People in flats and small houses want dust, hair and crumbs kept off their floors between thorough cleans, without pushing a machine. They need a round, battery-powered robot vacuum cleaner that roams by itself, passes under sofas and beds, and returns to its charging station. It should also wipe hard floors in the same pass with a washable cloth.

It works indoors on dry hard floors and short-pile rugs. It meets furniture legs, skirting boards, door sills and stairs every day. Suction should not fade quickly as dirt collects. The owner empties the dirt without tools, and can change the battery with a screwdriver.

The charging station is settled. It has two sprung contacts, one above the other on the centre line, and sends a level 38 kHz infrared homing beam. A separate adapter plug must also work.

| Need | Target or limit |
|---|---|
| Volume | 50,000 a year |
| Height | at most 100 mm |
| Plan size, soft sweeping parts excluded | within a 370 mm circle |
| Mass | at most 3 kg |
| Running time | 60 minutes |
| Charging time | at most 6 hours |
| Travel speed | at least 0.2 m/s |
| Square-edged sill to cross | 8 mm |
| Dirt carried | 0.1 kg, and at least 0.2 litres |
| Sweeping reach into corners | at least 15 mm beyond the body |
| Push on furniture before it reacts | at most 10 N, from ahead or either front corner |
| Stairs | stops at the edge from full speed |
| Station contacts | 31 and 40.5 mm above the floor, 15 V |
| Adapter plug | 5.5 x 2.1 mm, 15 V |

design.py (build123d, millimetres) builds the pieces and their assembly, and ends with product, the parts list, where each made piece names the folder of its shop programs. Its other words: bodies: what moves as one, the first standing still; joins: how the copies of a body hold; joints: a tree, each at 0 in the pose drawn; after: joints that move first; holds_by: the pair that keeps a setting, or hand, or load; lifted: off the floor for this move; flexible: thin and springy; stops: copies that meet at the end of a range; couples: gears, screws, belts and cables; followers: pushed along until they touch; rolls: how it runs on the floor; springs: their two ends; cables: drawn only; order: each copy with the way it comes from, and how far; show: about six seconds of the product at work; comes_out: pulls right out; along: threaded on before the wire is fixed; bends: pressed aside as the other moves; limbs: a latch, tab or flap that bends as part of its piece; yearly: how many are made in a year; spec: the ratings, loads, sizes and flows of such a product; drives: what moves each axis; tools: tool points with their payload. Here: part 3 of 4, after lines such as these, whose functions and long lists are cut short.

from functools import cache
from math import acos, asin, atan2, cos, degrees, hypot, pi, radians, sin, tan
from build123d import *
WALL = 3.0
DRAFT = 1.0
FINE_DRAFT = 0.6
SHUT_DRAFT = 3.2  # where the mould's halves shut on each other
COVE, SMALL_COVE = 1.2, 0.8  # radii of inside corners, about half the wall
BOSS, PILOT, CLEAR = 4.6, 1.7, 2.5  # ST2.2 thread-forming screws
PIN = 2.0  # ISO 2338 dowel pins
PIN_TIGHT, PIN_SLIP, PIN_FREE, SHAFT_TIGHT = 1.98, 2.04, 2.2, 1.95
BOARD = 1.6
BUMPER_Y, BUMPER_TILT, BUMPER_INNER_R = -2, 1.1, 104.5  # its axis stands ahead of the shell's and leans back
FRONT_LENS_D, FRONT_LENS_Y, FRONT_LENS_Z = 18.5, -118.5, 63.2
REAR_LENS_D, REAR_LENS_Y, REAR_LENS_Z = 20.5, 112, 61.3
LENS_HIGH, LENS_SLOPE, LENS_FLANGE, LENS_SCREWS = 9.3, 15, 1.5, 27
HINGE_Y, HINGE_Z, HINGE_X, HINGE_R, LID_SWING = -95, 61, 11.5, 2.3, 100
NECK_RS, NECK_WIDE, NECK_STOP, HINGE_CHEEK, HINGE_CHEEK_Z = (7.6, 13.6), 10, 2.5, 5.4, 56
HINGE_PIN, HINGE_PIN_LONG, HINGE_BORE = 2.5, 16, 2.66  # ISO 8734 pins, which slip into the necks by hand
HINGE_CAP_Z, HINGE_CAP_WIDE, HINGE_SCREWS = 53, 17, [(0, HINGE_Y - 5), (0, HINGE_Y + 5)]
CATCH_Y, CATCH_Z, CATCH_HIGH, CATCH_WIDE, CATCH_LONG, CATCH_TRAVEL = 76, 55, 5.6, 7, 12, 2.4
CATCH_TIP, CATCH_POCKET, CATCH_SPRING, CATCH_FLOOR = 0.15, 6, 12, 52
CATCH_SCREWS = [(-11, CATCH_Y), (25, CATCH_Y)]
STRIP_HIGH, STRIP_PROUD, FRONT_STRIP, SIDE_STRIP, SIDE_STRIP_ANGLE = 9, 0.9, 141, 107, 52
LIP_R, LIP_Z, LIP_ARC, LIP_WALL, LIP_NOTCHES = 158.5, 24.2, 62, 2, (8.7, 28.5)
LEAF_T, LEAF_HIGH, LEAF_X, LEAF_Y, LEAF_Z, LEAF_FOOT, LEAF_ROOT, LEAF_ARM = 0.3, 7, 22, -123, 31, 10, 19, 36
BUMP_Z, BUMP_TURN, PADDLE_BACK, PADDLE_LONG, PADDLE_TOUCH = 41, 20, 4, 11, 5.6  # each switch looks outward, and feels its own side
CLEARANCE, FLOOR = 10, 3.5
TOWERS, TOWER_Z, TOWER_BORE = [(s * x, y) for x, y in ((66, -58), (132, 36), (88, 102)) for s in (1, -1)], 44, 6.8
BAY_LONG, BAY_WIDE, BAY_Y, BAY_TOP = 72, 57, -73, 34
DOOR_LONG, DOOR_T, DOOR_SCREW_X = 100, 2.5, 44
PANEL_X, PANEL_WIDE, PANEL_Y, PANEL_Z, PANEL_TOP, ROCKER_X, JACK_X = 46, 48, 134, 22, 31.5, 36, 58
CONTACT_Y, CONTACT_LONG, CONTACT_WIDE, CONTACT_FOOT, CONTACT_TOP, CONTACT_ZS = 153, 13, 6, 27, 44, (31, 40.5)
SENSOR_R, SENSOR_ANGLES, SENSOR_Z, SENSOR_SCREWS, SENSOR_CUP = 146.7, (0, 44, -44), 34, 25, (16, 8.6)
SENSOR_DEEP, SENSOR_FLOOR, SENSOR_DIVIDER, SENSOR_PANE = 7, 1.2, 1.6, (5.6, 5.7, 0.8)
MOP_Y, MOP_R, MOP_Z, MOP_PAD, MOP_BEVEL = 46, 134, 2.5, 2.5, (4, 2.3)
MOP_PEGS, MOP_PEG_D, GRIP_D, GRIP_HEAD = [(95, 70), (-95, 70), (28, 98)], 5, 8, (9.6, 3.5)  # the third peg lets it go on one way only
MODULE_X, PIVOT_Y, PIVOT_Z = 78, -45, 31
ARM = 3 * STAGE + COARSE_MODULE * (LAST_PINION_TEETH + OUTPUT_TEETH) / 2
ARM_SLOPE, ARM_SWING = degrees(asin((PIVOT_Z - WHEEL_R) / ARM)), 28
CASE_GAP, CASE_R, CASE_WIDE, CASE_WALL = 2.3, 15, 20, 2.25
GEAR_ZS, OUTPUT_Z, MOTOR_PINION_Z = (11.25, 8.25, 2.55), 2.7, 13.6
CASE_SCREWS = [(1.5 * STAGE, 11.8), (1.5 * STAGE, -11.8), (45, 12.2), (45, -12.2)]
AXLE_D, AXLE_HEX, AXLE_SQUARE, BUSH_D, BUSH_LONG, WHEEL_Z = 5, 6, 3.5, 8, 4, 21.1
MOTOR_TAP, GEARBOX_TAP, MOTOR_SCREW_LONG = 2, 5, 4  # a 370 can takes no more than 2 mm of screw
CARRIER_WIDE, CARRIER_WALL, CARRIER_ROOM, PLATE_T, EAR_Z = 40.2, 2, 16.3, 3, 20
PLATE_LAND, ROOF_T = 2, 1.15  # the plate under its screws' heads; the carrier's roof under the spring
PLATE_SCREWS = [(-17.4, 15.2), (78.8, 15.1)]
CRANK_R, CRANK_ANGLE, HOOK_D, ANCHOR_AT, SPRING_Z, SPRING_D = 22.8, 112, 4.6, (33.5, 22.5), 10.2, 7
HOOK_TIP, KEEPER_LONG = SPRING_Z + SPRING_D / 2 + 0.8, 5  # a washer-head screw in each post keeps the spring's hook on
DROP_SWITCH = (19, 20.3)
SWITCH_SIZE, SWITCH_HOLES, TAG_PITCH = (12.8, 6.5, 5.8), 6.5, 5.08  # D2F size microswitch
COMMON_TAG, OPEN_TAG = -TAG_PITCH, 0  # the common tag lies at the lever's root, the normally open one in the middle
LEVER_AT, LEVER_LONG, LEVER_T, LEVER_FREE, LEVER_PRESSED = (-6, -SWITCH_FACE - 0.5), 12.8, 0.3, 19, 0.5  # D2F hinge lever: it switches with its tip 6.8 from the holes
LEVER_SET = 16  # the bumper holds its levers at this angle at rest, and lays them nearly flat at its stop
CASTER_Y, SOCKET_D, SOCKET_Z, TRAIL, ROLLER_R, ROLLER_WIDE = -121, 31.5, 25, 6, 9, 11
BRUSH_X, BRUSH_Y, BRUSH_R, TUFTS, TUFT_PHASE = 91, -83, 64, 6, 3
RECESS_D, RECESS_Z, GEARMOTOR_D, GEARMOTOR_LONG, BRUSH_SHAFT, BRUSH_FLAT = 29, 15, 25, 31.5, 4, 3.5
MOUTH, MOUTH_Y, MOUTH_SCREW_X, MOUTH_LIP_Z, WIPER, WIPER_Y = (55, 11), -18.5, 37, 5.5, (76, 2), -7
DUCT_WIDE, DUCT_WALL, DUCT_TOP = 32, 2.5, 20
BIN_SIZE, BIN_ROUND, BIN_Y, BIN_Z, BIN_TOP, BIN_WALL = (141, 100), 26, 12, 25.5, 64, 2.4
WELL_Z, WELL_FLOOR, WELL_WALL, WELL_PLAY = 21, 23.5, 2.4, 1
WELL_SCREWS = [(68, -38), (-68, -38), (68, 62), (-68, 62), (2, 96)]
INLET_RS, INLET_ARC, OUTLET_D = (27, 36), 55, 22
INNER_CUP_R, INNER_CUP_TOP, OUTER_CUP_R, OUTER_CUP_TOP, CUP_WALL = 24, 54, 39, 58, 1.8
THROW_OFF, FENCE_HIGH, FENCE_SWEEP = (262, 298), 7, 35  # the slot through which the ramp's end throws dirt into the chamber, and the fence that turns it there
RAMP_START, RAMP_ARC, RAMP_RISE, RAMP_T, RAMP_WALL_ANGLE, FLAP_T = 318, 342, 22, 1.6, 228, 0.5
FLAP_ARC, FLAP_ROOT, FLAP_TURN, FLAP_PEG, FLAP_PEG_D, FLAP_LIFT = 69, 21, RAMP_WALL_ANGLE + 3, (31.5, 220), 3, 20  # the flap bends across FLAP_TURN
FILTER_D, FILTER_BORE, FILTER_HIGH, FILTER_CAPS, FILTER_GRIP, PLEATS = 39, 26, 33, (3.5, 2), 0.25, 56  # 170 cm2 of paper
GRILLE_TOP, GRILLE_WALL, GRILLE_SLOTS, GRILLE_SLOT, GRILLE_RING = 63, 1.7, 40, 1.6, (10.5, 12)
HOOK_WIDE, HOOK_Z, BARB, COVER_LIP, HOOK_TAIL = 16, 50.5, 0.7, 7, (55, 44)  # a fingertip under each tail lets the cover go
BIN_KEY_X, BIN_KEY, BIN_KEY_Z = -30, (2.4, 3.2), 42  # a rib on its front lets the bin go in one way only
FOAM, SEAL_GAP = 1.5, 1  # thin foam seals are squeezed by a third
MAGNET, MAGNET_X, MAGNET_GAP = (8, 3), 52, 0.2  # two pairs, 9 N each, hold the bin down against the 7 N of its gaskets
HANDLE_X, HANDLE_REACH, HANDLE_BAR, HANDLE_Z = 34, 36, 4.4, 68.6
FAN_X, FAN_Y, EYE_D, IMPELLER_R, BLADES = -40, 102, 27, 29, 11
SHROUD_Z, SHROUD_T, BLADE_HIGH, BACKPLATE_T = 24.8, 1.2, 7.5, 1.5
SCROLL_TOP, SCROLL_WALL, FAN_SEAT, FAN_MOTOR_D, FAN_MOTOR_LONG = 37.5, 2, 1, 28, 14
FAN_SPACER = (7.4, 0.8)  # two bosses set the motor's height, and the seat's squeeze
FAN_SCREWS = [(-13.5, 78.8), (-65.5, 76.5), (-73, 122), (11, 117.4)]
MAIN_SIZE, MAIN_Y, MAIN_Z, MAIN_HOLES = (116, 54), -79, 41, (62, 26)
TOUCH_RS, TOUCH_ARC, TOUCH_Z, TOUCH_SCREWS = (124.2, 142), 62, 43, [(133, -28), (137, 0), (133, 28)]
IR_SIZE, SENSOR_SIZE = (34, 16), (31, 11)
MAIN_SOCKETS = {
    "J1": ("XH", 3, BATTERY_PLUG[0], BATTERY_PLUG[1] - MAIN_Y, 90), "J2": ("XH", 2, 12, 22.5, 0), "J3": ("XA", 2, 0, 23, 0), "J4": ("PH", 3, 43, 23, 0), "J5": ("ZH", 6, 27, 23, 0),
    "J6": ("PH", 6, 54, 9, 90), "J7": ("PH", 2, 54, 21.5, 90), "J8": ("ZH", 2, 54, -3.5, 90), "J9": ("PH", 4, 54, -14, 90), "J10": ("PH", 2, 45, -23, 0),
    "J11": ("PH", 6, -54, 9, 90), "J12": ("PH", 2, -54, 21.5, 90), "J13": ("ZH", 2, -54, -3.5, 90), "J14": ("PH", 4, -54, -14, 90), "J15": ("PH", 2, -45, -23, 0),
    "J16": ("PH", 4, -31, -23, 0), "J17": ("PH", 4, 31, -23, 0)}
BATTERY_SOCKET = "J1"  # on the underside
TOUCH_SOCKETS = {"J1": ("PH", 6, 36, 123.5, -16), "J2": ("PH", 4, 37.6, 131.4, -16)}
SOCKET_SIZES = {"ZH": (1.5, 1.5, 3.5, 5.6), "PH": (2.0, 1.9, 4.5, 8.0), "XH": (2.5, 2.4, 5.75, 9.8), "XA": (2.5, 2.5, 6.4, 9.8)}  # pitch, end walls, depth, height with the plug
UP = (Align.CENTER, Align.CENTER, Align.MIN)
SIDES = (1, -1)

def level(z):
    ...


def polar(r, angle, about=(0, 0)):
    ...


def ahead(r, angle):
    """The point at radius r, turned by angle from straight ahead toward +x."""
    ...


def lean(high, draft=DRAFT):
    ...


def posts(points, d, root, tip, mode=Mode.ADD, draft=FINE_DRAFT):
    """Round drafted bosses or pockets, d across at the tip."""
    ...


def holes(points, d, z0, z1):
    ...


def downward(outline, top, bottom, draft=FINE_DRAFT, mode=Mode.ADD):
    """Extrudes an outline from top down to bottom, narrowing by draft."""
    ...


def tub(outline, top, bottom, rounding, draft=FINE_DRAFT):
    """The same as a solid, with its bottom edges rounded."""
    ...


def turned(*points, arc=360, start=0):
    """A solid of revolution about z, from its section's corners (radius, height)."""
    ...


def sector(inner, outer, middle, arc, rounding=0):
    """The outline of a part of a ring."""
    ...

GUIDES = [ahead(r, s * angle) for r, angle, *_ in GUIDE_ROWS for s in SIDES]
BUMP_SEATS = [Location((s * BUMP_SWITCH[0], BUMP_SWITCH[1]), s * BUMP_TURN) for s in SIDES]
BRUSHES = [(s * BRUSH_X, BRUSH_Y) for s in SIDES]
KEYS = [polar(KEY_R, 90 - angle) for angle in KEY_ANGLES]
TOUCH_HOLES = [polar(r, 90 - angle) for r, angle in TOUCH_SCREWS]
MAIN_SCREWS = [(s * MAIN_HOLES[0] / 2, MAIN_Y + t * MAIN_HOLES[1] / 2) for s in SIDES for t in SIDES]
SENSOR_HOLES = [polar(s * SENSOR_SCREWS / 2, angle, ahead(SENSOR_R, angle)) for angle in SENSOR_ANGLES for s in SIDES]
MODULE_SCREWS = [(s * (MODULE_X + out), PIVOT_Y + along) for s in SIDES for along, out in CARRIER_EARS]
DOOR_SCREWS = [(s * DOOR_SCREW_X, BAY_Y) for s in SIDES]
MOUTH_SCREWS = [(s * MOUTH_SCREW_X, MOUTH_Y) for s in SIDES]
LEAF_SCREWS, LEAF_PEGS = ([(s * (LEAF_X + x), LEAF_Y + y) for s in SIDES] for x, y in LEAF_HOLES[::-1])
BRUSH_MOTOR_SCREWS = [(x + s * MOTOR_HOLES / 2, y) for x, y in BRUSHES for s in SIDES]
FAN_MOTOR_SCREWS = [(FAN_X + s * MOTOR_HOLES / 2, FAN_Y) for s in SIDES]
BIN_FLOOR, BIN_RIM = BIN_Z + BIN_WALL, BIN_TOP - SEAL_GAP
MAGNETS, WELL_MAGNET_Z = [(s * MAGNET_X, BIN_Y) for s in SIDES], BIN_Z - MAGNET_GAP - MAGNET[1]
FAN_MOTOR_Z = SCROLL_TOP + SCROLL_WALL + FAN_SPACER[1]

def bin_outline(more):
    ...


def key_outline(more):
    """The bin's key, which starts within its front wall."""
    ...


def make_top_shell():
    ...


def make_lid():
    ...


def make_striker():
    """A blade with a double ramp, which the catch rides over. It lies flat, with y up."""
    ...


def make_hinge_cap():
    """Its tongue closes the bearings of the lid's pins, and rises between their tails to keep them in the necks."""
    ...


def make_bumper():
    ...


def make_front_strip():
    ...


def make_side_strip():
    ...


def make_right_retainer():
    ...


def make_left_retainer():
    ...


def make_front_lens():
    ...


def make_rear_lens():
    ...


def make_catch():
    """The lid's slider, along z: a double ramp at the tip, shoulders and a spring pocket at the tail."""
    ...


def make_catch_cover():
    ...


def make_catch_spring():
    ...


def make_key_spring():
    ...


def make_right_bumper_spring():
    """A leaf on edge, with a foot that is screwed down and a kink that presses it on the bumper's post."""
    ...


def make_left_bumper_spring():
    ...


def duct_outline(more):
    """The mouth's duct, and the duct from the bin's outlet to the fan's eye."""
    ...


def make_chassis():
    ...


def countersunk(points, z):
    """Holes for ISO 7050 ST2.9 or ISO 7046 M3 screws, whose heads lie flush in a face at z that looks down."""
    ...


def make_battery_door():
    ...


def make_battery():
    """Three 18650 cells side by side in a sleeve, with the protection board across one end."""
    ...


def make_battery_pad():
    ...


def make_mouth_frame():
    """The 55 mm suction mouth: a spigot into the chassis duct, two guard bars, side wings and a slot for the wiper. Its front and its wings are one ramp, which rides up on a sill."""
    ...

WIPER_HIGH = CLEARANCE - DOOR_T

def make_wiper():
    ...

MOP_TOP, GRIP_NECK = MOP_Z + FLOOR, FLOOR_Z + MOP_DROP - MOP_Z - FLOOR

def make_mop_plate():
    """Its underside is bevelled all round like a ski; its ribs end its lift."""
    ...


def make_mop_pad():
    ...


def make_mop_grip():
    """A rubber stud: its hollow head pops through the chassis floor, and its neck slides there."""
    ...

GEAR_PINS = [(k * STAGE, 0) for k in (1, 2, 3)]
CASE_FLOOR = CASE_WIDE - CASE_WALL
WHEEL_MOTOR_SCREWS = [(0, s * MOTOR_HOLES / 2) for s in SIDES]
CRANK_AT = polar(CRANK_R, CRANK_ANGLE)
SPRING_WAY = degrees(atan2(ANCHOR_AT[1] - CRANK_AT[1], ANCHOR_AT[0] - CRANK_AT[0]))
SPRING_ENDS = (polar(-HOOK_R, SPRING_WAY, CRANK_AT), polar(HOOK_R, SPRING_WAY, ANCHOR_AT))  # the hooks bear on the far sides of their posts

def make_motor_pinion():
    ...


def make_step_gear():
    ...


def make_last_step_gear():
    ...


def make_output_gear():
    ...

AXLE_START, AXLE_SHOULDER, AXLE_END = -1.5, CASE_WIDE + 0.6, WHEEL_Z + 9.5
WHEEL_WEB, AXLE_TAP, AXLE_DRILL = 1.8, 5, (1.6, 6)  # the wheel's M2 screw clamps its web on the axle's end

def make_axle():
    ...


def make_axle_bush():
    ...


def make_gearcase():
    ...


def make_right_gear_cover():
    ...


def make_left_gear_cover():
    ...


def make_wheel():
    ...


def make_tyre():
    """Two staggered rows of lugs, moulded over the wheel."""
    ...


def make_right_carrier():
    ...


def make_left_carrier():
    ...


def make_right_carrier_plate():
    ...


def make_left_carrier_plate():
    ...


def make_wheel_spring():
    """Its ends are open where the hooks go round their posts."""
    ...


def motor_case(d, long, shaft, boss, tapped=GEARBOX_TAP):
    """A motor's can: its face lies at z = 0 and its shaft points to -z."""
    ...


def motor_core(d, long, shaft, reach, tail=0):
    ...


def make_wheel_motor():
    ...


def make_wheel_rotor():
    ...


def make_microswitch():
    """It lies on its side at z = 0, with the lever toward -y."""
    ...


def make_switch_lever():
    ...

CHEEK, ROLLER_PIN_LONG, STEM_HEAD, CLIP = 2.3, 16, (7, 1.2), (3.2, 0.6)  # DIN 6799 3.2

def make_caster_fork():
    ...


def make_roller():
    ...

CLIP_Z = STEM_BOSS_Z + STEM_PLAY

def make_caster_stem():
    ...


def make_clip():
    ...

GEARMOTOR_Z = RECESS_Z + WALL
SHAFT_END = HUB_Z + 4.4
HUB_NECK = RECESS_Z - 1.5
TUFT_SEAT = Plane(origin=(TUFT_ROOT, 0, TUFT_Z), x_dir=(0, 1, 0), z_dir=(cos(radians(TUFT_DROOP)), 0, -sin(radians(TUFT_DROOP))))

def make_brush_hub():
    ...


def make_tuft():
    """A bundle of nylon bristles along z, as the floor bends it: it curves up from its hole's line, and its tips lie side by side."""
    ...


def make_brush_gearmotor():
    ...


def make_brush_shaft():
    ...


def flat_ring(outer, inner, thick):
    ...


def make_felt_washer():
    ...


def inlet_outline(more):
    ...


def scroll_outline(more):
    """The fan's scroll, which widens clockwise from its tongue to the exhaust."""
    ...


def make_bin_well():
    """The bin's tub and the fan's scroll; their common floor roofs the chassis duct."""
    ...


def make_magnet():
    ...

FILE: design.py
def make_duct_gasket():
    with BuildPart() as gasket:
        with BuildSketch():
            add(duct_outline(DUCT_WALL + 1.5))
            with Locations((0, MOUTH_Y + MOUTH[1] / 2 + 4.5)):
                Rectangle(19, 7)
            add(duct_outline(0), mode=Mode.SUBTRACT)
        extrude(amount=FOAM)
    return gasket.part


def make_inlet_gasket():
    with BuildPart() as gasket:
        with BuildSketch():
            add(inlet_outline(4.5))
            add(inlet_outline(0.5), mode=Mode.SUBTRACT)
        extrude(amount=3)
    return gasket.part


def make_outlet_gasket():
    return flat_ring(OUTLET_D + 11, OUTLET_D + 1, 3)


def make_cover_seal():
    with BuildPart() as seal:
        with BuildSketch():
            add(bin_outline(-0.5))
            add(bin_outline(-2.5), mode=Mode.SUBTRACT)
        extrude(amount=FOAM)
    return seal.part


def make_fan_cover():
    """The impeller draws a little air down between motor and collar, which cools the motor."""
    flue = FAN_MOTOR_D / 2 + 1.7
    with BuildPart() as cover:
        with BuildSketch(level(SCROLL_TOP)):
            add(scroll_outline(SCROLL_WALL))
            with Locations(*FAN_SCREWS):
                Circle(BOSS / 2 + 1)
        extrude(amount=SCROLL_WALL)
        with BuildSketch(level(SCROLL_TOP)):  # a lip centres it in the scroll
            add(scroll_outline(-0.12))
            add(scroll_outline(-1.4), mode=Mode.SUBTRACT)
        extrude(amount=-1.5)
        with BuildSketch(level(SCROLL_TOP + SCROLL_WALL)):  # collar round the motor
            with Locations((FAN_X, FAN_Y)):
                Circle(flue + 1.6)
                Circle(flue, mode=Mode.SUBTRACT)
        extrude(amount=3)
        fillet(cover.edges(Select.LAST).group_by(Axis.Z)[0], SMALL_COVE)
        with BuildSketch(level(SCROLL_TOP + SCROLL_WALL + 3)):  # it rises further where the touch board leaves room
            with Locations((FAN_X, FAN_Y)):
                Circle(flue + 1.6)
                Circle(flue, mode=Mode.SUBTRACT)
                add(sector(flue - 1, flue + 3, degrees(atan2(FAN_Y, FAN_X)), 120), mode=Mode.SUBTRACT)
        extrude(amount=4.5, taper=FINE_DRAFT)
        with BuildSketch(level(SCROLL_TOP)):
            with Locations((FAN_X, FAN_Y)):
                for middle in range(45, 360, 90):
                    add(sector(flue - 1.6, flue - 0.1, middle, 24, 0.5))
        extrude(amount=SCROLL_WALL + SMALL_COVE, mode=Mode.SUBTRACT)
        posts(FAN_MOTOR_SCREWS, FAN_SPACER[0], SCROLL_TOP + SCROLL_WALL, FAN_MOTOR_Z)
        holes([(FAN_X, FAN_Y)], 6.5, SCROLL_TOP, FAN_MOTOR_Z)
        countersunk(FAN_MOTOR_SCREWS, SCROLL_TOP)  # flush heads leave the impeller 2.5 of room
        holes(FAN_SCREWS, CLEAR, SCROLL_TOP, FAN_MOTOR_Z)
    return cover.part


def make_fan_seat():
    with BuildPart() as seat:
        add(flat_ring(FAN_MOTOR_D, 6.8, FAN_SEAT))
        holes([(x - FAN_X, 0) for x, _ in FAN_MOTOR_SCREWS], FAN_SPACER[0] + 0.2, 0, FAN_SEAT)
    return seat.part


def make_fan_motor():
    with BuildPart() as motor:
        add(motor_case(FAN_MOTOR_D, FAN_MOTOR_LONG, PIN, (6.4, 1.7)))
        with Locations((FAN_MOTOR_D / 2, 0, FAN_MOTOR_LONG - 5)):  # lead outlet
            Box(4, 6, 4)
    return motor.part


IMPELLER_TOP = SHROUD_Z + SHROUD_T + BLADE_HIGH + BACKPLATE_T
IMPELLER_HUB, IMPELLER_BORE = 7.5, 6  # the shaft bottoms in the bore, which sets the impeller's height


def make_fan_rotor():
    return motor_core(FAN_MOTOR_D, FAN_MOTOR_LONG, PIN, FAN_MOTOR_Z - IMPELLER_TOP + IMPELLER_BORE, -0.1)


def make_impeller():
    """The backplate lies on z = 0 and the blades stand up; it is fitted the other way up."""
    with BuildPart() as impeller:
        Cylinder(IMPELLER_R, BACKPLATE_T, align=UP)
        with BuildSketch(level(BACKPLATE_T)):
            with PolarLocations(0, BLADES):
                SlotArc(Edge.make_three_point_arc(polar(EYE_D / 2 + 0.8, 0), polar(21.5, -24), polar(IMPELLER_R - 0.8, -42)), 1.3)
        extrude(amount=BLADE_HIGH, taper=FINE_DRAFT)
        add(turned((0, BACKPLATE_T), (4.6, BACKPLATE_T), (3, BACKPLATE_T + 2), (2.6, IMPELLER_HUB), (0, IMPELLER_HUB)))
        holes([(0, 0)], SHAFT_TIGHT, 0, IMPELLER_BORE)
    return impeller.part


def make_impeller_shroud():
    """Its neck runs inside the scroll's eye."""
    return turned((EYE_D / 2 - 1.7, -2.5), (EYE_D / 2 - 0.6, -2.5), (EYE_D / 2 - 0.55, 0), (IMPELLER_R, 0), (IMPELLER_R, SHROUD_T), (EYE_D / 2 - 0.9, SHROUD_T), (EYE_D / 2 - 1.6, 0.4))


def cup_wall(r, top, root=BIN_FLOOR, thick=CUP_WALL):
    slope = lean(top - root, FINE_DRAFT)
    with BuildPart() as cup:
        with Locations((0, BIN_Y)):
            add(turned((r, root), (r + thick, root), (r + thick - slope, top), (r + slope, top)))
    return cup.part


def make_bin():
    with BuildPart() as body:
        add(tub(bin_outline(0), BIN_RIM, BIN_Z, COVE + BIN_WALL))
        with BuildSketch(level(BIN_RIM)):  # ledges for the cover's hooks
            with Locations((0, BIN_Y)):
                Rectangle(HOOK_WIDE, BIN_SIZE[1] + 2 * BARB + 0.2)
        extrude(amount=HOOK_Z - BIN_RIM, taper=FINE_DRAFT)
        downward(key_outline(0), BIN_RIM, BIN_KEY_Z)
        add(tub(bin_outline(-BIN_WALL), BIN_RIM, BIN_FLOOR, COVE), mode=Mode.SUBTRACT)
        posts(MAGNETS, MAGNET[0] + 3.6, BIN_FLOOR, BIN_Z + MAGNET[1] + 1.8)
        holes(MAGNETS, MAGNET[0] + 0.1, BIN_Z, BIN_Z + MAGNET[1])
        add([cup_wall(OUTER_CUP_R, OUTER_CUP_TOP), cup_wall(INNER_CUP_R - CUP_WALL, INNER_CUP_TOP)])
        fillet(body.edges(Select.LAST).group_by(Axis.Z)[0], SMALL_COVE)
        with BuildSketch(level(OUTER_CUP_TOP)):  # the throw-off slot
            with Locations((0, BIN_Y)):
                add(sector(OUTER_CUP_R - 1, OUTER_CUP_R + CUP_WALL + 1, sum(THROW_OFF) / 2, THROW_OFF[1] - THROW_OFF[0]))
        extrude(amount=BIN_FLOOR + RAMP_RISE - OUTER_CUP_TOP, taper=DRAFT, mode=Mode.SUBTRACT)
        with Locations((0, BIN_Y, BIN_FLOOR)):  # the filter's soft cap is pushed over this spigot, and stays when the bin is tipped
            spigot = FILTER_BORE / 2 + FILTER_GRIP
            add(turned((OUTLET_D / 2, 0), (spigot, 0), (spigot - 0.04, FILTER_CAPS[0] + 0.5), (spigot - 0.8, FILTER_CAPS[0] + 2), (OUTLET_D / 2 + 0.06, FILTER_CAPS[0] + 2)))
        posts([polar(*FLAP_PEG, (0, BIN_Y))], FLAP_PEG_D, BIN_FLOOR, BIN_FLOOR + 2.5)
        with BuildSketch(level(BIN_Z)):
            add(inlet_outline(0))
            with Locations((0, BIN_Y)):
                Circle(OUTLET_D / 2)
        extrude(amount=BIN_WALL, mode=Mode.SUBTRACT)
    return body.part


def helix_band(inner, outer, low, high, more=0):
    """A band that climbs with the ramp; low and high are measured from the ramp's underside."""
    start, arc = RAMP_START - more, RAMP_ARC + 2 * more
    drop = RAMP_RISE * more / RAMP_ARC
    with BuildPart() as band:
        with BuildLine() as path:
            Helix(RAMP_RISE * 360 / RAMP_ARC, RAMP_RISE * arc / RAMP_ARC, (inner + outer) / 2)
        with BuildSketch(Plane.XZ):
            Polygon((inner, low), (outer, low), (outer, high), (inner, high), align=None)
        sweep(path=path.line, is_frenet=True)
    with BuildPart() as placed:
        with Locations(Location((0, 0, -drop), (0, 0, start))):
            add(band.part)
    return placed.part


RAMP_FLAT = OUTER_CUP_R - 0.6


def make_cyclone_ramp():
    """It stands between the two cups on three walls; the tallest closes the inlet behind the flap and clamps it."""
    inner, outer = INNER_CUP_R + 0.05, OUTER_CUP_R - 0.05
    with BuildPart() as ramp:
        add(helix_band(inner, outer, 0.05, RAMP_T + 0.05))
        for angle, foot in ((RAMP_START + 30, 0), (RAMP_START + 150, 0), (RAMP_WALL_ANGLE, 0.8 * FLAP_T)):
            top = RAMP_RISE * ((angle - RAMP_START) % 360) / RAMP_ARC + RAMP_T / 2
            with BuildSketch(level(top)):
                with Locations(Location(polar((inner + outer) / 2, angle), angle)):
                    Rectangle(outer - inner - 0.2, 1.8)
            extrude(amount=foot - top, taper=FINE_DRAFT)
        with BuildSketch(level(RAMP_RISE)):
            with Locations(Location(polar(outer - 0.7, THROW_OFF[1] - 1), THROW_OFF[1] + FENCE_SWEEP)):
                Rectangle(15, 1.5, align=(Align.MAX, Align.CENTER))
        extrude(amount=FENCE_HIGH, taper=DRAFT)
        for r, way in ((INNER_CUP_R, 1), (OUTER_CUP_R, -1)):  # chamfers clear the cups' rounded roots
            add(turned((r - way * 0.2, -0.2), (r + way * (SMALL_COVE + 0.1), -0.2), (r - way * 0.2, SMALL_COVE + 0.1)), mode=Mode.SUBTRACT)
        split(bisect_by=Plane.XZ.offset(-RAMP_FLAT))  # the flat keeps its gate off the cup
    return ramp.part


def make_inlet_flap():
    with BuildPart() as flap:
        extrude(sector(INLET_RS[0] - 1.3, INLET_RS[1] + 1.5, (FLAP_ARC - FLAP_ROOT) / 2, FLAP_ARC + FLAP_ROOT, 1), amount=FLAP_T)
        holes([polar(FLAP_PEG[0], FLAP_PEG[1] - FLAP_TURN)], FLAP_PEG_D, 0, FLAP_T)
    return flap.part


def make_filter():
    """A pleated cartridge between two soft end caps; the upper cap is closed."""
    with BuildPart() as cartridge:
        with BuildSketch():
            Polygon(*[polar(FILTER_D / 2 - 0.2 if k % 2 else FILTER_BORE / 2 + 0.8, 180 * k / PLEATS) for k in range(2 * PLEATS)], align=None)
        extrude(amount=FILTER_HIGH)
        for z, thick in zip((0, FILTER_HIGH - FILTER_CAPS[1]), FILTER_CAPS):
            with Locations((0, 0, z)):
                Cylinder(FILTER_D / 2, thick, align=UP)
        holes([(0, 0)], FILTER_BORE, 0, FILTER_CAPS[0])
        holes([(0, 0)], FILTER_BORE + 0.8, FILTER_CAPS[0], FILTER_HIGH - FILTER_CAPS[1])
    return cartridge.part


GRILLE_FOOT = INNER_CUP_TOP - 2


def grille_cone(inset):
    with BuildPart() as cone:
        add(turned((0, GRILLE_FOOT - 1), (INNER_CUP_R + 0.4 - inset, GRILLE_FOOT - 1), (INNER_CUP_R + 0.4 - inset, INNER_CUP_TOP), (INNER_CUP_R - 1.7 - inset, GRILLE_TOP - inset), (0, GRILLE_TOP - inset)))
        fillet(cone.edges().group_by(Axis.Z)[-1], SMALL_COVE + GRILLE_WALL - inset)
    return cone.part


def make_grille():
    seat = INNER_CUP_R - lean(INNER_CUP_TOP - BIN_FLOOR, FINE_DRAFT) + 0.2
    with BuildPart() as grille:
        add(grille_cone(0))
        with BuildSketch(level(GRILLE_FOOT)):
            Circle(INNER_CUP_R + 1.4)
        extrude(amount=3.6, taper=DRAFT)
        split(bisect_by=level(GRILLE_FOOT))
        add(grille_cone(GRILLE_WALL), mode=Mode.SUBTRACT)
        add(turned((0, GRILLE_FOOT), (seat + 0.5, GRILLE_FOOT), (seat, GRILLE_FOOT + 0.8), (seat, INNER_CUP_TOP + 0.3), (0, INNER_CUP_TOP + 0.3)), mode=Mode.SUBTRACT)
        with BuildSketch(level(GRILLE_TOP)):  # it centres the grille in the cover's weld ring
            Circle(GRILLE_RING[0] - 0.1)
            Circle(GRILLE_RING[0] - 1.4, mode=Mode.SUBTRACT)
        extrude(amount=BIN_TOP - GRILLE_TOP - 0.2)
        with BuildSketch(level(GRILLE_TOP + 0.1)):
            with PolarLocations(INNER_CUP_R - 0.5, GRILLE_SLOTS):
                Rectangle(6.4, GRILLE_SLOT)
        extrude(amount=GRILLE_FOOT + 3.6 - GRILLE_TOP - 0.1, taper=DRAFT, mode=Mode.SUBTRACT)
    return grille.part


COVER_TOP = BIN_TOP + BIN_WALL
HOOK_Y, HOOK_LEG = BIN_SIZE[1] / 2 + BARB + 0.2, HOOK_WIDE - 5.4
HANDLE_LUG = 4
HANDLE_PIN_LONG = 8


def across_hooks(*corners):
    """A section (y from the bin's middle, z) across both hooks. Its sides lean in toward the tails; the hooks are HOOK_LEG wide at their barbs."""
    top, foot = COVER_TOP + 1, HOOK_TAIL[1] - 1
    with BuildPart() as pair:
        with BuildSketch(Plane.YZ):
            for s in SIDES:
                Polygon(*[(BIN_Y + s * y, z) for y, z in corners[::s]], align=None)
        extrude(amount=HOOK_WIDE, both=True)
        with BuildSketch(Plane.XZ):
            with Locations((0, foot)):
                Trapezoid(HOOK_LEG + 2 * lean(top - HOOK_Z, SHUT_DRAFT), top - foot, 90 - SHUT_DRAFT, rotation=180, align=(Align.CENTER, Align.MAX))
        extrude(amount=BIN_SIZE[1], both=True, mode=Mode.INTERSECT)
    return pair.part


def hook_windows():
    """The ways from above to the barbs."""
    barb, tip = HOOK_Z - 0.05, HOOK_Y - BARB - 0.3
    return across_hooks((tip, barb), (HOOK_Y, barb), (HOOK_Y + lean(COVER_TOP - barb, FINE_DRAFT), COVER_TOP), (tip - lean(COVER_TOP - barb, SHUT_DRAFT), COVER_TOP))


def make_bin_cover():
    leg, (tail, tip) = HOOK_Y, HOOK_TAIL
    with BuildPart() as cover:
        with BuildSketch(level(BIN_TOP)):
            add(bin_outline(0))
            with Locations((0, BIN_Y)):
                Rectangle(HOOK_WIDE, 2 * leg + 3.2)
        extrude(amount=BIN_WALL)
        chamfer(cover.edges().group_by(Axis.Z)[-1].filter_by(lambda edge: abs(edge.center().X) > HOOK_WIDE), 0.9)
        downward(bin_outline(-BIN_WALL - 0.25), BIN_TOP, BIN_TOP - COVER_LIP, 2)  # the lip stiffens it against its seal
        extrude(level(BIN_TOP - COVER_LIP) * bin_outline(-BIN_WALL - 2.1), amount=COVER_LIP, taper=DRAFT, mode=Mode.SUBTRACT)
        with BuildSketch(level(BIN_TOP)):  # the grille is welded to this ring, and comes away with the cover
            with Locations((0, BIN_Y)):
                Circle(GRILLE_RING[1])
                Circle(GRILLE_RING[0], mode=Mode.SUBTRACT)
        extrude(amount=GRILLE_TOP - BIN_TOP)
        add(across_hooks((leg, BIN_TOP), (leg, HOOK_Z - 0.05), (leg - BARB - 0.1, HOOK_Z - 0.05), (leg - BARB - 0.1, HOOK_Z - 0.6), (tail - 1.4, tip), (tail, tip), (tail, tip + 0.6),
                         (leg + 1.8, HOOK_Z - 2), (leg + 1.6, BIN_TOP)))
        for s in SIDES:
            with BuildSketch(Plane.YZ.offset(s * (HANDLE_X + HANDLE_BAR / 2 + 0.25))) as lug:
                with Locations((BIN_Y, COVER_TOP)):
                    Trapezoid(6.4, 4.6, 80, align=(Align.CENTER, Align.MIN))
                fillet(lug.vertices().group_by(Axis.Y)[-1], 2)
            extrude(amount=s * (HANDLE_LUG - 1))
        add(hook_windows(), mode=Mode.SUBTRACT)
        with Locations((0, BIN_Y, HANDLE_Z)):
            Cylinder(PIN_TIGHT / 2, BIN_SIZE[0], rotation=(0, 90, 0), mode=Mode.SUBTRACT)
    return cover.part


def make_bin_handle():
    """A bail that lies flat, with its pivot on the x axis."""
    with BuildPart() as handle:
        with BuildLine() as bow:
            FilletPolyline((-HANDLE_X, 0), (-HANDLE_X, -HANDLE_REACH), (HANDLE_X, -HANDLE_REACH), (HANDLE_X, 0), radius=16)
        with BuildSketch(Plane.XZ) as section:
            with Locations((-HANDLE_X, 0)):
                RectangleRounded(HANDLE_BAR, HANDLE_BAR, 1.4)
        sweep(section.sketch, path=bow.line)
        with Locations(*[(s * HANDLE_X, 0, 0) for s in SIDES]):
            Cylinder(HANDLE_BAR / 2 - 0.02, HANDLE_BAR, rotation=(0, 90, 0))
        Cylinder(PIN_FREE / 2, 2 * HANDLE_X + 10, rotation=(0, 90, 0), mode=Mode.SUBTRACT)
    return handle.part


# ---------------------------------------------------------------- electrics, all

def board(outline, screws, d):
    with BuildPart() as bare:
        extrude(outline, amount=BOARD)
        holes(screws, d, 0, BOARD)
    return bare.part


def rounded_board(size, screws, d):
    with BuildSketch() as outline:
        RectangleRounded(*size, 2)
    return board(outline.sketch, screws, d)


def make_main_board():
    return rounded_board(MAIN_SIZE, [(x, y - MAIN_Y) for x, y in MAIN_SCREWS], CLEAR)


def make_touch_board():
    return board(sector(TOUCH_RS[0], TOUCH_RS[1], 90, TOUCH_ARC), TOUCH_HOLES, CLEAR)


def make_receiver_board():
    return rounded_board(IR_SIZE, [(s * LENS_SCREWS / 2, 0) for s in SIDES], CLEAR)


def make_drop_sensor_board():
    return rounded_board(SENSOR_SIZE, [(s * SENSOR_SCREWS / 2, 0) for s in SIDES], CLEAR)


CHAMBER = ((SENSOR_CUP[0] - 2.2 - SENSOR_DIVIDER) / 2, SENSOR_CUP[1] - 2.3)
PANE_X = (CHAMBER[0] + SENSOR_DIVIDER) / 2


def make_sensor_holder():
    """A black cup under a drop sensor's board, with a chamber and a window each for emitter and receiver; its ears lie on z = 0."""
    with BuildPart() as holder:
        with BuildSketch():
            RectangleRounded(SENSOR_SIZE[0], SENSOR_CUP[1] + 1, 2)
        extrude(amount=LENS_FLANGE)
        with BuildSketch():
            RectangleRounded(*SENSOR_CUP, 1.5)
        extrude(amount=-SENSOR_DEEP, taper=DRAFT)
        with BuildSketch(level(LENS_FLANGE)):
            with GridLocations(2 * PANE_X, 0, 2, 1):
                RectangleRounded(*CHAMBER, 0.6)
        extrude(amount=SENSOR_FLOOR - SENSOR_DEEP - LENS_FLANGE, taper=DRAFT, mode=Mode.SUBTRACT)
        with BuildSketch(level(LENS_FLANGE)):  # room for the socket's pins
            with Locations((0, SENSOR_CUP[1] / 2 - 1.9)):
                Rectangle(8, 2.1)
        extrude(amount=-2.2, taper=DRAFT, mode=Mode.SUBTRACT)
        holes([(s * PANE_X, -0.4) for s in SIDES], 4, -SENSOR_DEEP, 0)
        holes([(s * SENSOR_SCREWS / 2, 0) for s in SIDES], CLEAR, 0, LENS_FLANGE)
    return holder.part


def make_sensor_window():
    with BuildPart() as pane:
        with BuildSketch():
            RectangleRounded(*SENSOR_PANE[:2], 0.8)
        extrude(amount=SENSOR_PANE[2])
    return pane.part


CONTACT_D, CONTACT_HEAD, CONTACT_GRIP = 2.5, (4.6, 1.6), 3


def make_contact_holder():
    """It lies with z outward and y up; its flange slides into the chassis."""
    high, middle = CONTACT_TOP - CONTACT_FOOT, (CONTACT_TOP + CONTACT_FOOT) / 2
    with BuildPart() as holder:
        with BuildSketch():
            with Locations((0, middle)):
                RectangleRounded(CONTACT_WIDE, high, 1)
        extrude(amount=CONTACT_LONG, taper=FINE_DRAFT)
        with BuildSketch():
            with Locations((0, CONTACT_FOOT + 5)):
                Rectangle(CONTACT_WIDE + 6, 10)
        extrude(amount=1.5)
        holes([(0, z) for z in CONTACT_ZS], CONTACT_D - 0.02, 0, CONTACT_LONG)
        posts([(0, z) for z in CONTACT_ZS], CONTACT_D + 0.3, 0, CONTACT_LONG - CONTACT_GRIP, Mode.SUBTRACT)
        posts([(0, sum(CONTACT_ZS) / 2)], 3, 0, CONTACT_LONG - 1.8, Mode.SUBTRACT)
    return holder.part


CONTACT_LINE = [(0, -CONTACT_LONG - 5), (CONTACT_D / 2 - 0.3, -CONTACT_LONG - 5), (CONTACT_D / 2, -CONTACT_LONG - 4.7), (CONTACT_D / 2, 0), (CONTACT_HEAD[0] / 2, 0), (CONTACT_HEAD[0] / 2, CONTACT_HEAD[1] - 0.8),
                (CONTACT_HEAD[0] / 2 - 0.9, CONTACT_HEAD[1]), (0, CONTACT_HEAD[1])]


def make_contact_pin():
    return turned(*CONTACT_LINE)


def make_rocker_switch():
    with BuildPart() as switch:
        Box(21, 15, 2, align=UP)
        with Locations((0, 0, -11)):
            Box(19, 12.7, 11, align=UP)
        with Locations((0, 0, -17.1)), GridLocations(7, 0, 2, 1):
            Box(0.8, 4.8, 6.1, align=UP)
        with BuildSketch(Plane.XZ):
            Polygon((-8.3, 2), (8.3, 2), (8.3, 5), (-8.3, 3), align=None)
        extrude(amount=5, both=True)
    return switch.part


def make_jack():
    """Panel socket for a 5.5 x 2.1 plug, with an M8 x 1 thread."""
    return turned((0, -13), (3.25, -13), (3.25, -8), (4, -8), (4, 0), (5, 0), (5, 2), (2.85, 2), (2.85, -7), (1, -7), (1, 0.5), (0, 0.5))


def make_jack_nut():
    with BuildPart() as nut:
        with BuildSketch():
            RegularPolygon(6.5, 6, major_radius=False)
            Circle(4, mode=Mode.SUBTRACT)
        extrude(amount=4)
    return nut.part


@cache
def socket(series, ways):
    """A keyed JST header with its plug in it."""
    pitch, ends, deep, high = SOCKET_SIZES[series]
    with BuildPart() as header:
        Box(ways * pitch + ends, deep, high - 2, align=UP)
        with Locations((0, 0.3, high - 2)):
            Box(ways * pitch + ends - 0.6, deep - 1.2, 2, align=UP)
        with Locations((0, -deep / 2, 2)):
            Box(max((ways - 1) * pitch - 1, 1), 1, high, align=UP, mode=Mode.SUBTRACT)
    return header.part


@cache
def make_pin(long, d=PIN):
    with BuildPart() as pin:
        Cylinder(d / 2, long, align=UP)
        chamfer(pin.edges().filter_by(GeomType.CIRCLE), 0.2)
    return pin.part


def cross_recess(d, top):
    with BuildSketch(level(top)) as cross:
        Rectangle(d, d / 4)
        Rectangle(d / 4, d)
    extrude(cross.sketch, amount=-0.45 * d, mode=Mode.SUBTRACT)


@cache
def make_screw(d, long, head, high, pointed=True):
    point, tip = (0.8 * d, 0.1 * d) if pointed else (0.12 * d, 0.38 * d)
    with BuildPart() as screw:
        add(turned((0, -long), (tip, -long), (d / 2, point - long), (d / 2, 0), (head / 2, 0), (head / 2, 0.5 * high), (0.3 * head, high), (0, high)))
        cross_recess(d, high)
    return screw.part


def make_flush_screw(d, long, pointed=True):
    point, tip = (0.8 * d, 0.1 * d) if pointed else (0.12 * d, 0.38 * d)
    with BuildPart() as screw:
        add(turned((0, -long), (tip, -long), (d / 2, point - long), (d / 2, d / 2 - 2.75), (2.75, 0), (0, 0)))
        cross_recess(d, 0)
    return screw.part


# ---------------------------------------------------------------- places

FLIP = Rot(180, 0, 0)
HOME = Location()
REAR_FACE = Rot(-90, 0, 0)  # z points to the rear
LEVER_ROOT = Pos(*LEVER_AT, SWITCH_SIZE[2] / 2)
TUFT_PLACE = TUFT_SEAT.location
CATCH_PLACE = Location(Plane(origin=(CATCH_TIP, CATCH_Y, CATCH_Z - 0.15), x_dir=(0, 0, -1), z_dir=(1, 0, 0)))
FAN_PLACE = Location((FAN_X, FAN_Y, FAN_MOTOR_Z), (0, 0, -90))
LENS_PLACES = [Location((0, FRONT_LENS_Y, FRONT_LENS_Z - LENS_HIGH)), Location((0, REAR_LENS_Y, REAR_LENS_Z - LENS_HIGH), (0, 0, 180))]
SENSOR_PLACES = [Location((*ahead(SENSOR_R, angle), SENSOR_Z), (0, 0, angle)) for angle in SENSOR_ANGLES]
RECEIVER_SOCKET, SENSOR_SOCKET = ("PH", 4, 0, 4.6, 0), ("PH", 4, 0, 3, 180)


def module(side):
    """The carrier's frame: x to the rear, z outward along the pivot. On the left, y points down."""
    return Location(Plane(origin=(side * MODULE_X, PIVOT_Y, PIVOT_Z), x_dir=(0, 1, 0), z_dir=(side, 0, 0)))


def arm(side):
    return module(side) * Location((0, 0, CASE_GAP), (0, 0, -side * ARM_SLOPE))


def on_module(side, at, out):
    return (side * (MODULE_X + out), PIVOT_Y + at[0], PIVOT_Z + at[1])


def on_arm(side, along, out=0):
    return tuple((arm(side) * Pos(along, 0, out)).position)


def wheel_spring_place(side):
    return Location(Plane(origin=on_module(side, SPRING_ENDS[0], SPRING_Z), x_dir=(0, *polar(1, SPRING_WAY + 90)), z_dir=(0, *polar(1, SPRING_WAY))))


def drop_switch_place(side):
    return module(side) * Pos(DROP_SWITCH[0], side * DROP_SWITCH[1]) * (Location((0, 0, SWITCH_SIZE[2]), (0, 180, 0)) if side > 0 else Rot(0, 0, 180))


def bump_switch_place(side):
    return BUMP_SEATS[side < 0] * Pos(0, 0, BUMP_Z) * (HOME if side > 0 else Location((0, 0, SWITCH_SIZE[2]), (0, 180, 0)))


def brush_place(side):
    return Location((side * BRUSH_X, BRUSH_Y, 0), (0, 0, side * TUFT_PHASE))


def along_x(x, y, z, side):
    return Location((side * x, y, z), (0, side * 90, 0))


def socket_place(board_place, row, under=False):
    *_, x, y, turn = row
    return board_place * Location((x, y, 0 if under else BOARD), (0, 0, turn)) * (FLIP if under else HOME)


MAIN_PLACE, TOUCH_PLACE = Pos(0, MAIN_Y, MAIN_Z), Pos(0, 0, TOUCH_Z)
RECEIVER_PLACES = [place * Pos(0, 0, -BOARD) for place in LENS_PLACES]
SENSOR_BOARD_PLACES = [place * Pos(0, 0, LENS_FLANGE) for place in SENSOR_PLACES]
# Every socket: (its board's copy, series, ways, place)
SOCKETS = [*[("Main board-1", *row[:2], socket_place(MAIN_PLACE, row, reference == BATTERY_SOCKET)) for reference, row in MAIN_SOCKETS.items()],
           *[("Touch board-1", *row[:2], socket_place(TOUCH_PLACE, row, True)) for row in TOUCH_SOCKETS.values()],
           *[(f"Receiver board-{k + 1}", *RECEIVER_SOCKET[:2], socket_place(place, RECEIVER_SOCKET, True)) for k, place in enumerate(RECEIVER_PLACES)],
           *[(f"Drop sensor board-{k + 1}", *SENSOR_SOCKET[:2], socket_place(place, SENSOR_SOCKET)) for k, place in enumerate(SENSOR_BOARD_PLACES)]]
SOCKET_KINDS = sorted({row[1:3] for row in SOCKETS})


def socket_name(series, ways):
    return f"Socket {series}{ways}"


def sockets(*kind):
    return [row[3] * socket(*kind) for row in SOCKETS if row[1:3] == kind]


def sockets_on(board_copy):
    return [f"{socket_name(*kind)}-{k + 1}" for kind in SOCKET_KINDS for k, row in enumerate(r for r in SOCKETS if r[1:3] == kind) if row[0] == board_copy]


if __name__ == "__main__":
    big_screw, short_screw, small_screw = make_screw(2.9, 9.5, 5.5, 2.4), make_screw(2.2, 6.5, 4.2, 1.8), make_screw(2.2, 8, 4.2, 1.8)
    m3_screw, short_m3_screw, m2_screw = make_screw(3, 6, 5.6, 2.4, False), make_screw(3, MOTOR_SCREW_LONG, 5.6, 2.4, False), make_screw(2, 6, 4, 1.6, False)
    flush_screw, flush_m3_screw, sensor_holder = make_flush_screw(2.9, 9.5), make_flush_screw(3, 6, False), make_sensor_holder()
    keeper_screw, magnet = make_screw(2.2, KEEPER_LONG, 6, 1.8), make_magnet()
    side_strip, tuft, hub, gearmotor, brush_shaft, felt_washer = make_side_strip(), make_tuft(), make_brush_hub(), make_brush_gearmotor(), make_brush_shaft(), make_felt_washer()
    gearcase, motor, rotor, pinion, step_gear, last_gear, output_gear = make_gearcase(), make_wheel_motor(), make_wheel_rotor(), make_motor_pinion(), make_step_gear(), make_last_step_gear(), make_output_gear()
    axle, bush, wheel, tyre, wheel_spring, microswitch, lever = make_axle(), make_axle_bush(), make_wheel(), make_tyre(), make_wheel_spring(), make_microswitch(), make_switch_lever()
    window, sensor_board, receiver_board, key_spring, contact_pin, mop_grip = make_sensor_window(), make_drop_sensor_board(), make_receiver_board(), make_key_spring(), make_contact_pin(), make_mop_grip()
    assembly = Compound(children=[
        HOME * make_chassis(),  # Chassis-1
        HOME * make_top_shell(),  # Top shell-1
        *[Pos(x, y, TOWER_Z - WALL) * FLIP * big_screw for x, y in TOWERS],  # Shell screw
        HOME * make_lid(),  # Lid-1
        Location((0, CATCH_Y, 0), (90, 0, 0)) * make_striker(),  # Striker-1

        *[along_x(HINGE_X + NECK_WIDE - HINGE_PIN_LONG, HINGE_Y, HINGE_Z, s) * make_pin(HINGE_PIN_LONG, HINGE_PIN) for s in SIDES],  # Hinge pin
        Pos(0, HINGE_Y, HINGE_CAP_Z) * make_hinge_cap(),  # Hinge cap-1
        *[Pos(x, y, HINGE_CAP_Z - WALL) * FLIP * big_screw for x, y in HINGE_SCREWS],  # Hinge screw
        CATCH_PLACE * make_catch(),  # Catch-1
        CATCH_PLACE * Pos(0, 0, CATCH_LONG - CATCH_POCKET) * make_catch_spring(),  # Catch spring-1
        Pos(0, CATCH_Y, CATCH_FLOOR) * make_catch_cover(),  # Catch cover-1
        *[Pos(x, y, CATCH_FLOOR - 2) * FLIP * small_screw for x, y in CATCH_SCREWS],  # Catch screw
        HOME * make_bumper(),  # Bumper-1
        Pos(0, BUMPER_Y) * make_front_strip(),  # Front strip-1
        *[Location((0, BUMPER_Y, 0), (0, 0, s * SIDE_STRIP_ANGLE)) * side_strip for s in SIDES],  # Side strip
        HOME * make_right_retainer(),  # Right retainer-1
        HOME * make_left_retainer(),  # Left retainer-1
        *[Pos(x, y, LIP_Z) * FLIP * small_screw for x, y in GUIDES],  # Retainer screw
        Pos(LEAF_X, LEAF_Y, LEAF_Z) * make_right_bumper_spring(),  # Right bumper spring-1
        Pos(-LEAF_X, LEAF_Y, LEAF_Z) * make_left_bumper_spring(),  # Left bumper spring-1
        *[Pos(x, y, LEAF_Z + LEAF_T) * small_screw for x, y in LEAF_SCREWS],  # Spring screw
        *[bump_switch_place(s) * microswitch for s in SIDES],  # Bumper switch
        *[bump_switch_place(s) * LEVER_ROOT * Rot(0, 0, -LEVER_SET) * lever for s in SIDES],  # Bumper switch lever
        LENS_PLACES[0] * make_front_lens(),  # Front lens-1
        LENS_PLACES[1] * make_rear_lens(),  # Rear lens-1
        *[place * receiver_board for place in RECEIVER_PLACES],  # Receiver board
        *[place * Pos(s * LENS_SCREWS / 2, 0) * FLIP * small_screw for place in RECEIVER_PLACES for s in SIDES],  # Lens screw
        module(1) * make_right_carrier(),  # Right carrier-1
        module(-1) * make_left_carrier(),  # Left carrier-1
        module(1) * make_right_carrier_plate(),  # Right carrier plate-1
        module(-1) * make_left_carrier_plate(),  # Left carrier plate-1
        *[module(s) * Pos(x, s * y, -PLATE_LAND) * FLIP * small_screw for s in SIDES for x, y in PLATE_SCREWS],  # Plate screw
        *[Pos(x, y, EAR_Z + DOOR_T) * big_screw for x, y in MODULE_SCREWS],  # Carrier screw
        *[wheel_spring_place(s) * wheel_spring for s in SIDES],  # Wheel spring
        *[module(s) * Pos(x, s * y, HOOK_TIP) * keeper_screw for s in SIDES for x, y in (CRANK_AT, ANCHOR_AT)],  # Keeper screw
        *[drop_switch_place(s) * microswitch for s in SIDES],  # Drop switch
        *[drop_switch_place(s) * LEVER_ROOT * Rot(0, 0, -LEVER_PRESSED) * lever for s in SIDES],  # Drop switch lever
        *[arm(s) * gearcase for s in SIDES],  # Gearcase
        arm(1) * make_right_gear_cover(),  # Right gear cover-1
        arm(-1) * make_left_gear_cover(),  # Left gear cover-1
        *[arm(s) * Pos(at) * FLIP * small_screw for s in SIDES for at in CASE_SCREWS],  # Gearcase screw
        *[arm(s) * Pos(0, 0, CASE_WIDE) * motor for s in SIDES],  # Wheel motor
        *[arm(s) * Pos(0, 0, CASE_WIDE) * rotor for s in SIDES],  # Wheel rotor
        *[arm(s) * Pos(*at, CASE_FLOOR) * FLIP * short_m3_screw for s in SIDES for at in WHEEL_MOTOR_SCREWS],  # Wheel motor screw
        *[arm(s) * Pos(0, 0, MOTOR_PINION_Z) * pinion for s in SIDES],  # Motor pinion
        *[arm(s) * Pos(*at, 1) * make_pin(CASE_WIDE - 2) for s in SIDES for at in GEAR_PINS],  # Gear pin
        *[arm(s) * Pos(*GEAR_PINS[k], GEAR_ZS[k]) * step_gear for s in SIDES for k in (0, 1)],  # Step gear
        *[arm(s) * Pos(*GEAR_PINS[2], GEAR_ZS[2]) * last_gear for s in SIDES],  # Last step gear
        *[arm(s) * Pos(ARM, 0, OUTPUT_Z) * output_gear for s in SIDES],  # Output gear
        *[arm(s) * Pos(ARM, 0) * axle for s in SIDES],  # Axle
        *[arm(s) * Pos(ARM, 0, z) * bush for s in SIDES for z in (CASE_WIDE - BUSH_LONG, AXLE_START)],  # Axle bush
        *[arm(s) * Pos(ARM, 0, WHEEL_Z) * wheel for s in SIDES],  # Wheel
        *[arm(s) * Pos(ARM, 0, WHEEL_Z) * tyre for s in SIDES],  # Tyre
        *[arm(s) * Pos(ARM, 0, AXLE_END + WHEEL_WEB) * m2_screw for s in SIDES],  # Wheel screw
        Pos(0, CASTER_Y) * make_caster_fork(),  # Caster fork-1
        Pos(0, CASTER_Y) * make_caster_stem(),  # Caster stem-1
        Pos(0, CASTER_Y, CLIP_Z) * make_clip(),  # Caster clip-1
        along_x(0, CASTER_Y + TRAIL, ROLLER_R, 1) * make_roller(),  # Roller-1
        along_x(-ROLLER_PIN_LONG / 2, CASTER_Y + TRAIL, ROLLER_R, 1) * make_pin(ROLLER_PIN_LONG),  # Roller pin-1
        *[Location((x, y, GEARMOTOR_Z), (0, 0, 90)) * gearmotor for x, y in BRUSHES],  # Brush gearmotor
        *[brush_place(s) * Pos(0, 0, GEARMOTOR_Z) * brush_shaft for s in SIDES],  # Brush shaft
        *[Pos(x, y, RECESS_Z) * FLIP * m3_screw for x, y in BRUSH_MOTOR_SCREWS],  # Brush motor screw
        *[Pos(x, y, HUB_NECK) * felt_washer for x, y in BRUSHES],  # Felt washer
        *[brush_place(s) * hub for s in SIDES],  # Brush hub
        *[brush_place(s) * Rot(0, 0, 360 * k / TUFTS) * TUFT_PLACE * tuft for s in SIDES for k in range(TUFTS)],  # Tuft
        *[Pos(x, y, SHAFT_END - 2) * FLIP * m2_screw for x, y in BRUSHES],  # Hub screw
        Pos(0, MOUTH_Y) * make_mouth_frame(),  # Mouth frame-1
        Location((0, WIPER_Y + WIPER[1] / 2, WIPER_HIGH / 2 + 0.5), (90, 0, 0)) * make_wiper(),  # Wiper-1
        *[Pos(x, y, CLEARANCE - DOOR_T) * FLIP * flush_screw for x, y in MOUTH_SCREWS],  # Mouth screw
        Pos(0, 0, WELL_Z - FOAM) * make_duct_gasket(),  # Duct gasket-1
        HOME * make_bin_well(),  # Bin well-1
        *[Pos(x, y, WELL_FLOOR) * big_screw for x, y in WELL_SCREWS],  # Well screw
        Pos(0, 0, WELL_FLOOR) * make_inlet_gasket(),  # Inlet gasket-1
        Pos(0, BIN_Y, WELL_FLOOR) * make_outlet_gasket(),  # Outlet gasket-1
        *[Pos(x, y, WELL_MAGNET_Z) * magnet for x, y in MAGNETS],  # Well magnet
        HOME * make_bin(),  # Bin-1
        *[Pos(x, y, BIN_Z) * magnet for x, y in MAGNETS],  # Bin magnet
        Location((0, BIN_Y, BIN_FLOOR), (0, 0, FLAP_TURN)) * make_inlet_flap(),  # Inlet flap-1
        Pos(0, BIN_Y, BIN_FLOOR) * make_cyclone_ramp(),  # Cyclone ramp-1
        Pos(0, BIN_Y, BIN_FLOOR) * make_filter(),  # Filter-1
        Pos(0, BIN_Y) * make_grille(),  # Grille-1
        HOME * make_bin_cover(),  # Bin cover-1
        Pos(0, 0, BIN_TOP - FOAM) * make_cover_seal(),  # Cover seal-1
        Pos(0, BIN_Y, HANDLE_Z) * make_bin_handle(),  # Bin handle-1
        *[along_x(HANDLE_X - HANDLE_BAR / 2 - 0.3, BIN_Y, HANDLE_Z, s) * make_pin(HANDLE_PIN_LONG) for s in SIDES],  # Handle pin
        HOME * make_fan_cover(),  # Fan cover-1
        *[Pos(x, y, SCROLL_TOP + SCROLL_WALL) * small_screw for x, y in FAN_SCREWS],  # Fan cover screw
        Pos(FAN_X, FAN_Y, SCROLL_TOP + SCROLL_WALL) * make_fan_seat(),  # Fan seat-1
        FAN_PLACE * make_fan_motor(),  # Fan motor-1
        FAN_PLACE * make_fan_rotor(),  # Fan rotor-1
        *[Pos(x, y, SCROLL_TOP) * FLIP * flush_m3_screw for x, y in FAN_MOTOR_SCREWS],  # Fan motor screw
        Pos(FAN_X, FAN_Y, IMPELLER_TOP) * FLIP * make_impeller(),  # Impeller-1
        Pos(FAN_X, FAN_Y, SHROUD_Z) * make_impeller_shroud(),  # Impeller shroud-1
        Pos(0, BAY_Y, CLEARANCE + DOOR_T + 9.5) * make_battery(),  # Battery-1
        Pos(0, BAY_Y - 1, BAY_TOP - 4) * make_battery_pad(),  # Battery pad-1
        Pos(0, BAY_Y, CLEARANCE) * make_battery_door(),  # Battery door-1
        *[Pos(x, y, CLEARANCE) * FLIP * flush_screw for x, y in DOOR_SCREWS],  # Door screw
        MAIN_PLACE * make_main_board(),  # Main board-1
        *[Pos(x, y, MAIN_Z + BOARD) * short_screw for x, y in MAIN_SCREWS],  # Board screw
        TOUCH_PLACE * make_touch_board(),  # Touch board-1
        *[Pos(x, y, TOUCH_Z + BOARD) * key_spring for x, y in KEYS],  # Key spring
        *[Pos(x, y, TOUCH_Z) * FLIP * small_screw for x, y in TOUCH_HOLES],  # Touch board screw
        *[place * sensor_holder for place in SENSOR_PLACES],  # Sensor holder
        *[place * Pos(s * PANE_X, 0, SENSOR_FLOOR - SENSOR_DEEP) * window for place in SENSOR_PLACES for s in SIDES],  # Sensor window
        *[place * sensor_board for place in SENSOR_BOARD_PLACES],  # Drop sensor board
        *[Pos(x, y, SENSOR_Z + LENS_FLANGE + BOARD) * small_screw for x, y in SENSOR_HOLES],  # Sensor screw
        *sockets("PH", 2),  # Socket PH2
        *sockets("PH", 3),  # Socket PH3
        *sockets("PH", 4),  # Socket PH4
        *sockets("PH", 6),  # Socket PH6
        *sockets("XA", 2),  # Socket XA2
        *sockets("XH", 2),  # Socket XH2
        *sockets("XH", 3),  # Socket XH3
        *sockets("ZH", 2),  # Socket ZH2
        *sockets("ZH", 6),  # Socket ZH6
        Pos(ROCKER_X, PANEL_Y - 0.2, PANEL_Z) * REAR_FACE * make_rocker_switch(),  # Rocker switch-1
        Pos(JACK_X, PANEL_Y - 0.2, PANEL_Z) * REAR_FACE * make_jack(),  # Jack-1
        Pos(JACK_X, PANEL_Y - 6.3, PANEL_Z) * REAR_FACE * make_jack_nut(),  # Jack nut-1
        Location((0, CONTACT_Y, 0), (-90, 0, 180)) * make_contact_holder(),  # Contact holder-1
        *[Pos(0, CONTACT_Y + CONTACT_LONG, z) * REAR_FACE * contact_pin for z in CONTACT_ZS],  # Contact pin
        *[Pos(x, y, MOP_TOP) * mop_grip for x, y in MOP_PEGS],  # Mop grip
        HOME * make_mop_plate(),  # Mop plate-1
        Pos(0, 0, MOP_Z - MOP_PAD) * make_mop_pad(),  # Mop pad-1
    ])


# ---------------------------------------------------------------- product

SILVER, BLACK, WHITE = "#c9c8ce paint", "#1b1b1e plastic", "#ece9e0 plastic"
FROM_ABOVE, FROM_BELOW, FROM_REAR, FROM_FRONT = [0, 0, 1], [0, 0, -1], [0, 1, 0], [0, -1, 0]
NAMED_SIDES = (("right", 1, 1), ("left", -1, 2))


def copies(name, last, first=1):
    return [f"{name}-{k}" for k in range(first, last + 1)]


def share(name, each, number):
    """One side's copies of a piece of which each side has several."""
    return copies(name, each * number, each * (number - 1) + 1)


def made(name, material, finish, **more):
    return {name: {"folder": name.lower().replace(" ", "_"), "material": material, "finish": finish, **more}}


def unit(fixed, moving, sold_as, grams, finish="zinc steel", threads=(), shaft_threads=()):
    return {fixed: {"bought": sold_as, "material": "steel", "finish": finish, "grams": grams[0], "threads": list(threads)},
            moving: {"bought": sold_as, "material": "steel", "finish": "steel", "grams": grams[1], "threads": list(shaft_threads)}}


def steel_screw(sold_as, d, pitch, start, long):
    return {"bought": sold_as, "material": "steel", "finish": "zinc steel", "threads": [{"male": True, "d": d, "pitch": pitch, "from": [0, 0, -start], "to": [0, 0, -long]}]}


def locking_screw(d, pitch, long=6, head="pan head", start=0):
    """ISO 7045 or ISO 7046, with a nylon patch on its thread."""
    return steel_screw(f"{head} screw M{d}x{long} with nylon locking patch", d, pitch, start, long)


def put(names, way=None, travel=60, **more):
    return {"put": [names] if isinstance(names, str) else list(names), **({"from": way, "travel": travel} if way else {}), **more}


def group(name, *steps):
    return {"group": name, "steps": list(steps)}


def lead(d, colour, *corners, end="frame"):
    """A cable through its corners, which are rounded to a little over three diameters."""
    points = [Vector(corner) for corner in corners]
    ways = [(b - a).normalized() for a, b in zip(points, points[1:])]
    through = [(points[0], ways[0])]
    for point, before, after in zip(points[1:], ways, ways[1:]):
        back = 3.3 * d * tan(radians(before.get_angle(after)) / 2)
        through += [(point - before * back, before), (point + after * back, after)]
    through.append((points[-1], ways[-1]))
    through = [step for k, step in enumerate(through) if k == len(through) - 1 or (step[0] - through[k + 1][0]).length > 0.5]
    return {"d": d, "finish": colour, "through": [[end if k == len(through) - 1 else "frame", [round(v, 2) for v in at], [round(v, 3) for v in way]] for k, (at, way) in enumerate(through)]}


def cores(colours, d, apart, *corners, end="frame"):
    """Leads side by side."""
    return [lead(d, colour, *[Vector(corner) + Vector(apart) * (k - (len(colours) - 1) / 2) for corner in corners], end=end) for k, colour in enumerate(colours)]


RED_LEAD, BLACK_LEAD, SIGNAL_LEAD = "#c0281e plastic", "black plastic", "#d8a81c plastic"
POWER, FOUR_CORES, SIX_CORES = ((RED_LEAD, *[SIGNAL_LEAD] * signals, BLACK_LEAD) for signals in (0, 2, 4))
SMALL_PLUG_Z, PLUG_Z, POWER_PLUG_Z, CHANNEL_Z = MAIN_Z + BOARD + 4.8, MAIN_Z + BOARD + 7, MAIN_Z + BOARD + 8.6, 18.5
PLUG_X, PLUG_FRONT, PLUG_REAR = 56, MAIN_Y - 25, MAIN_Y + 25.2
DROP_Y = -46
DROP_COMMON_Y, DROP_OPEN_Y = (PIVOT_Y + DROP_SWITCH[0] - tag for tag in (COMMON_TAG, OPEN_TAG))


def switch_tag(along):
    """The way to a tag of the right bumper switch."""
    return [tuple((bump_switch_place(1) * Pos(along, back, SWITCH_SIZE[2] / 2)).position) for back in (10, 3.2)]
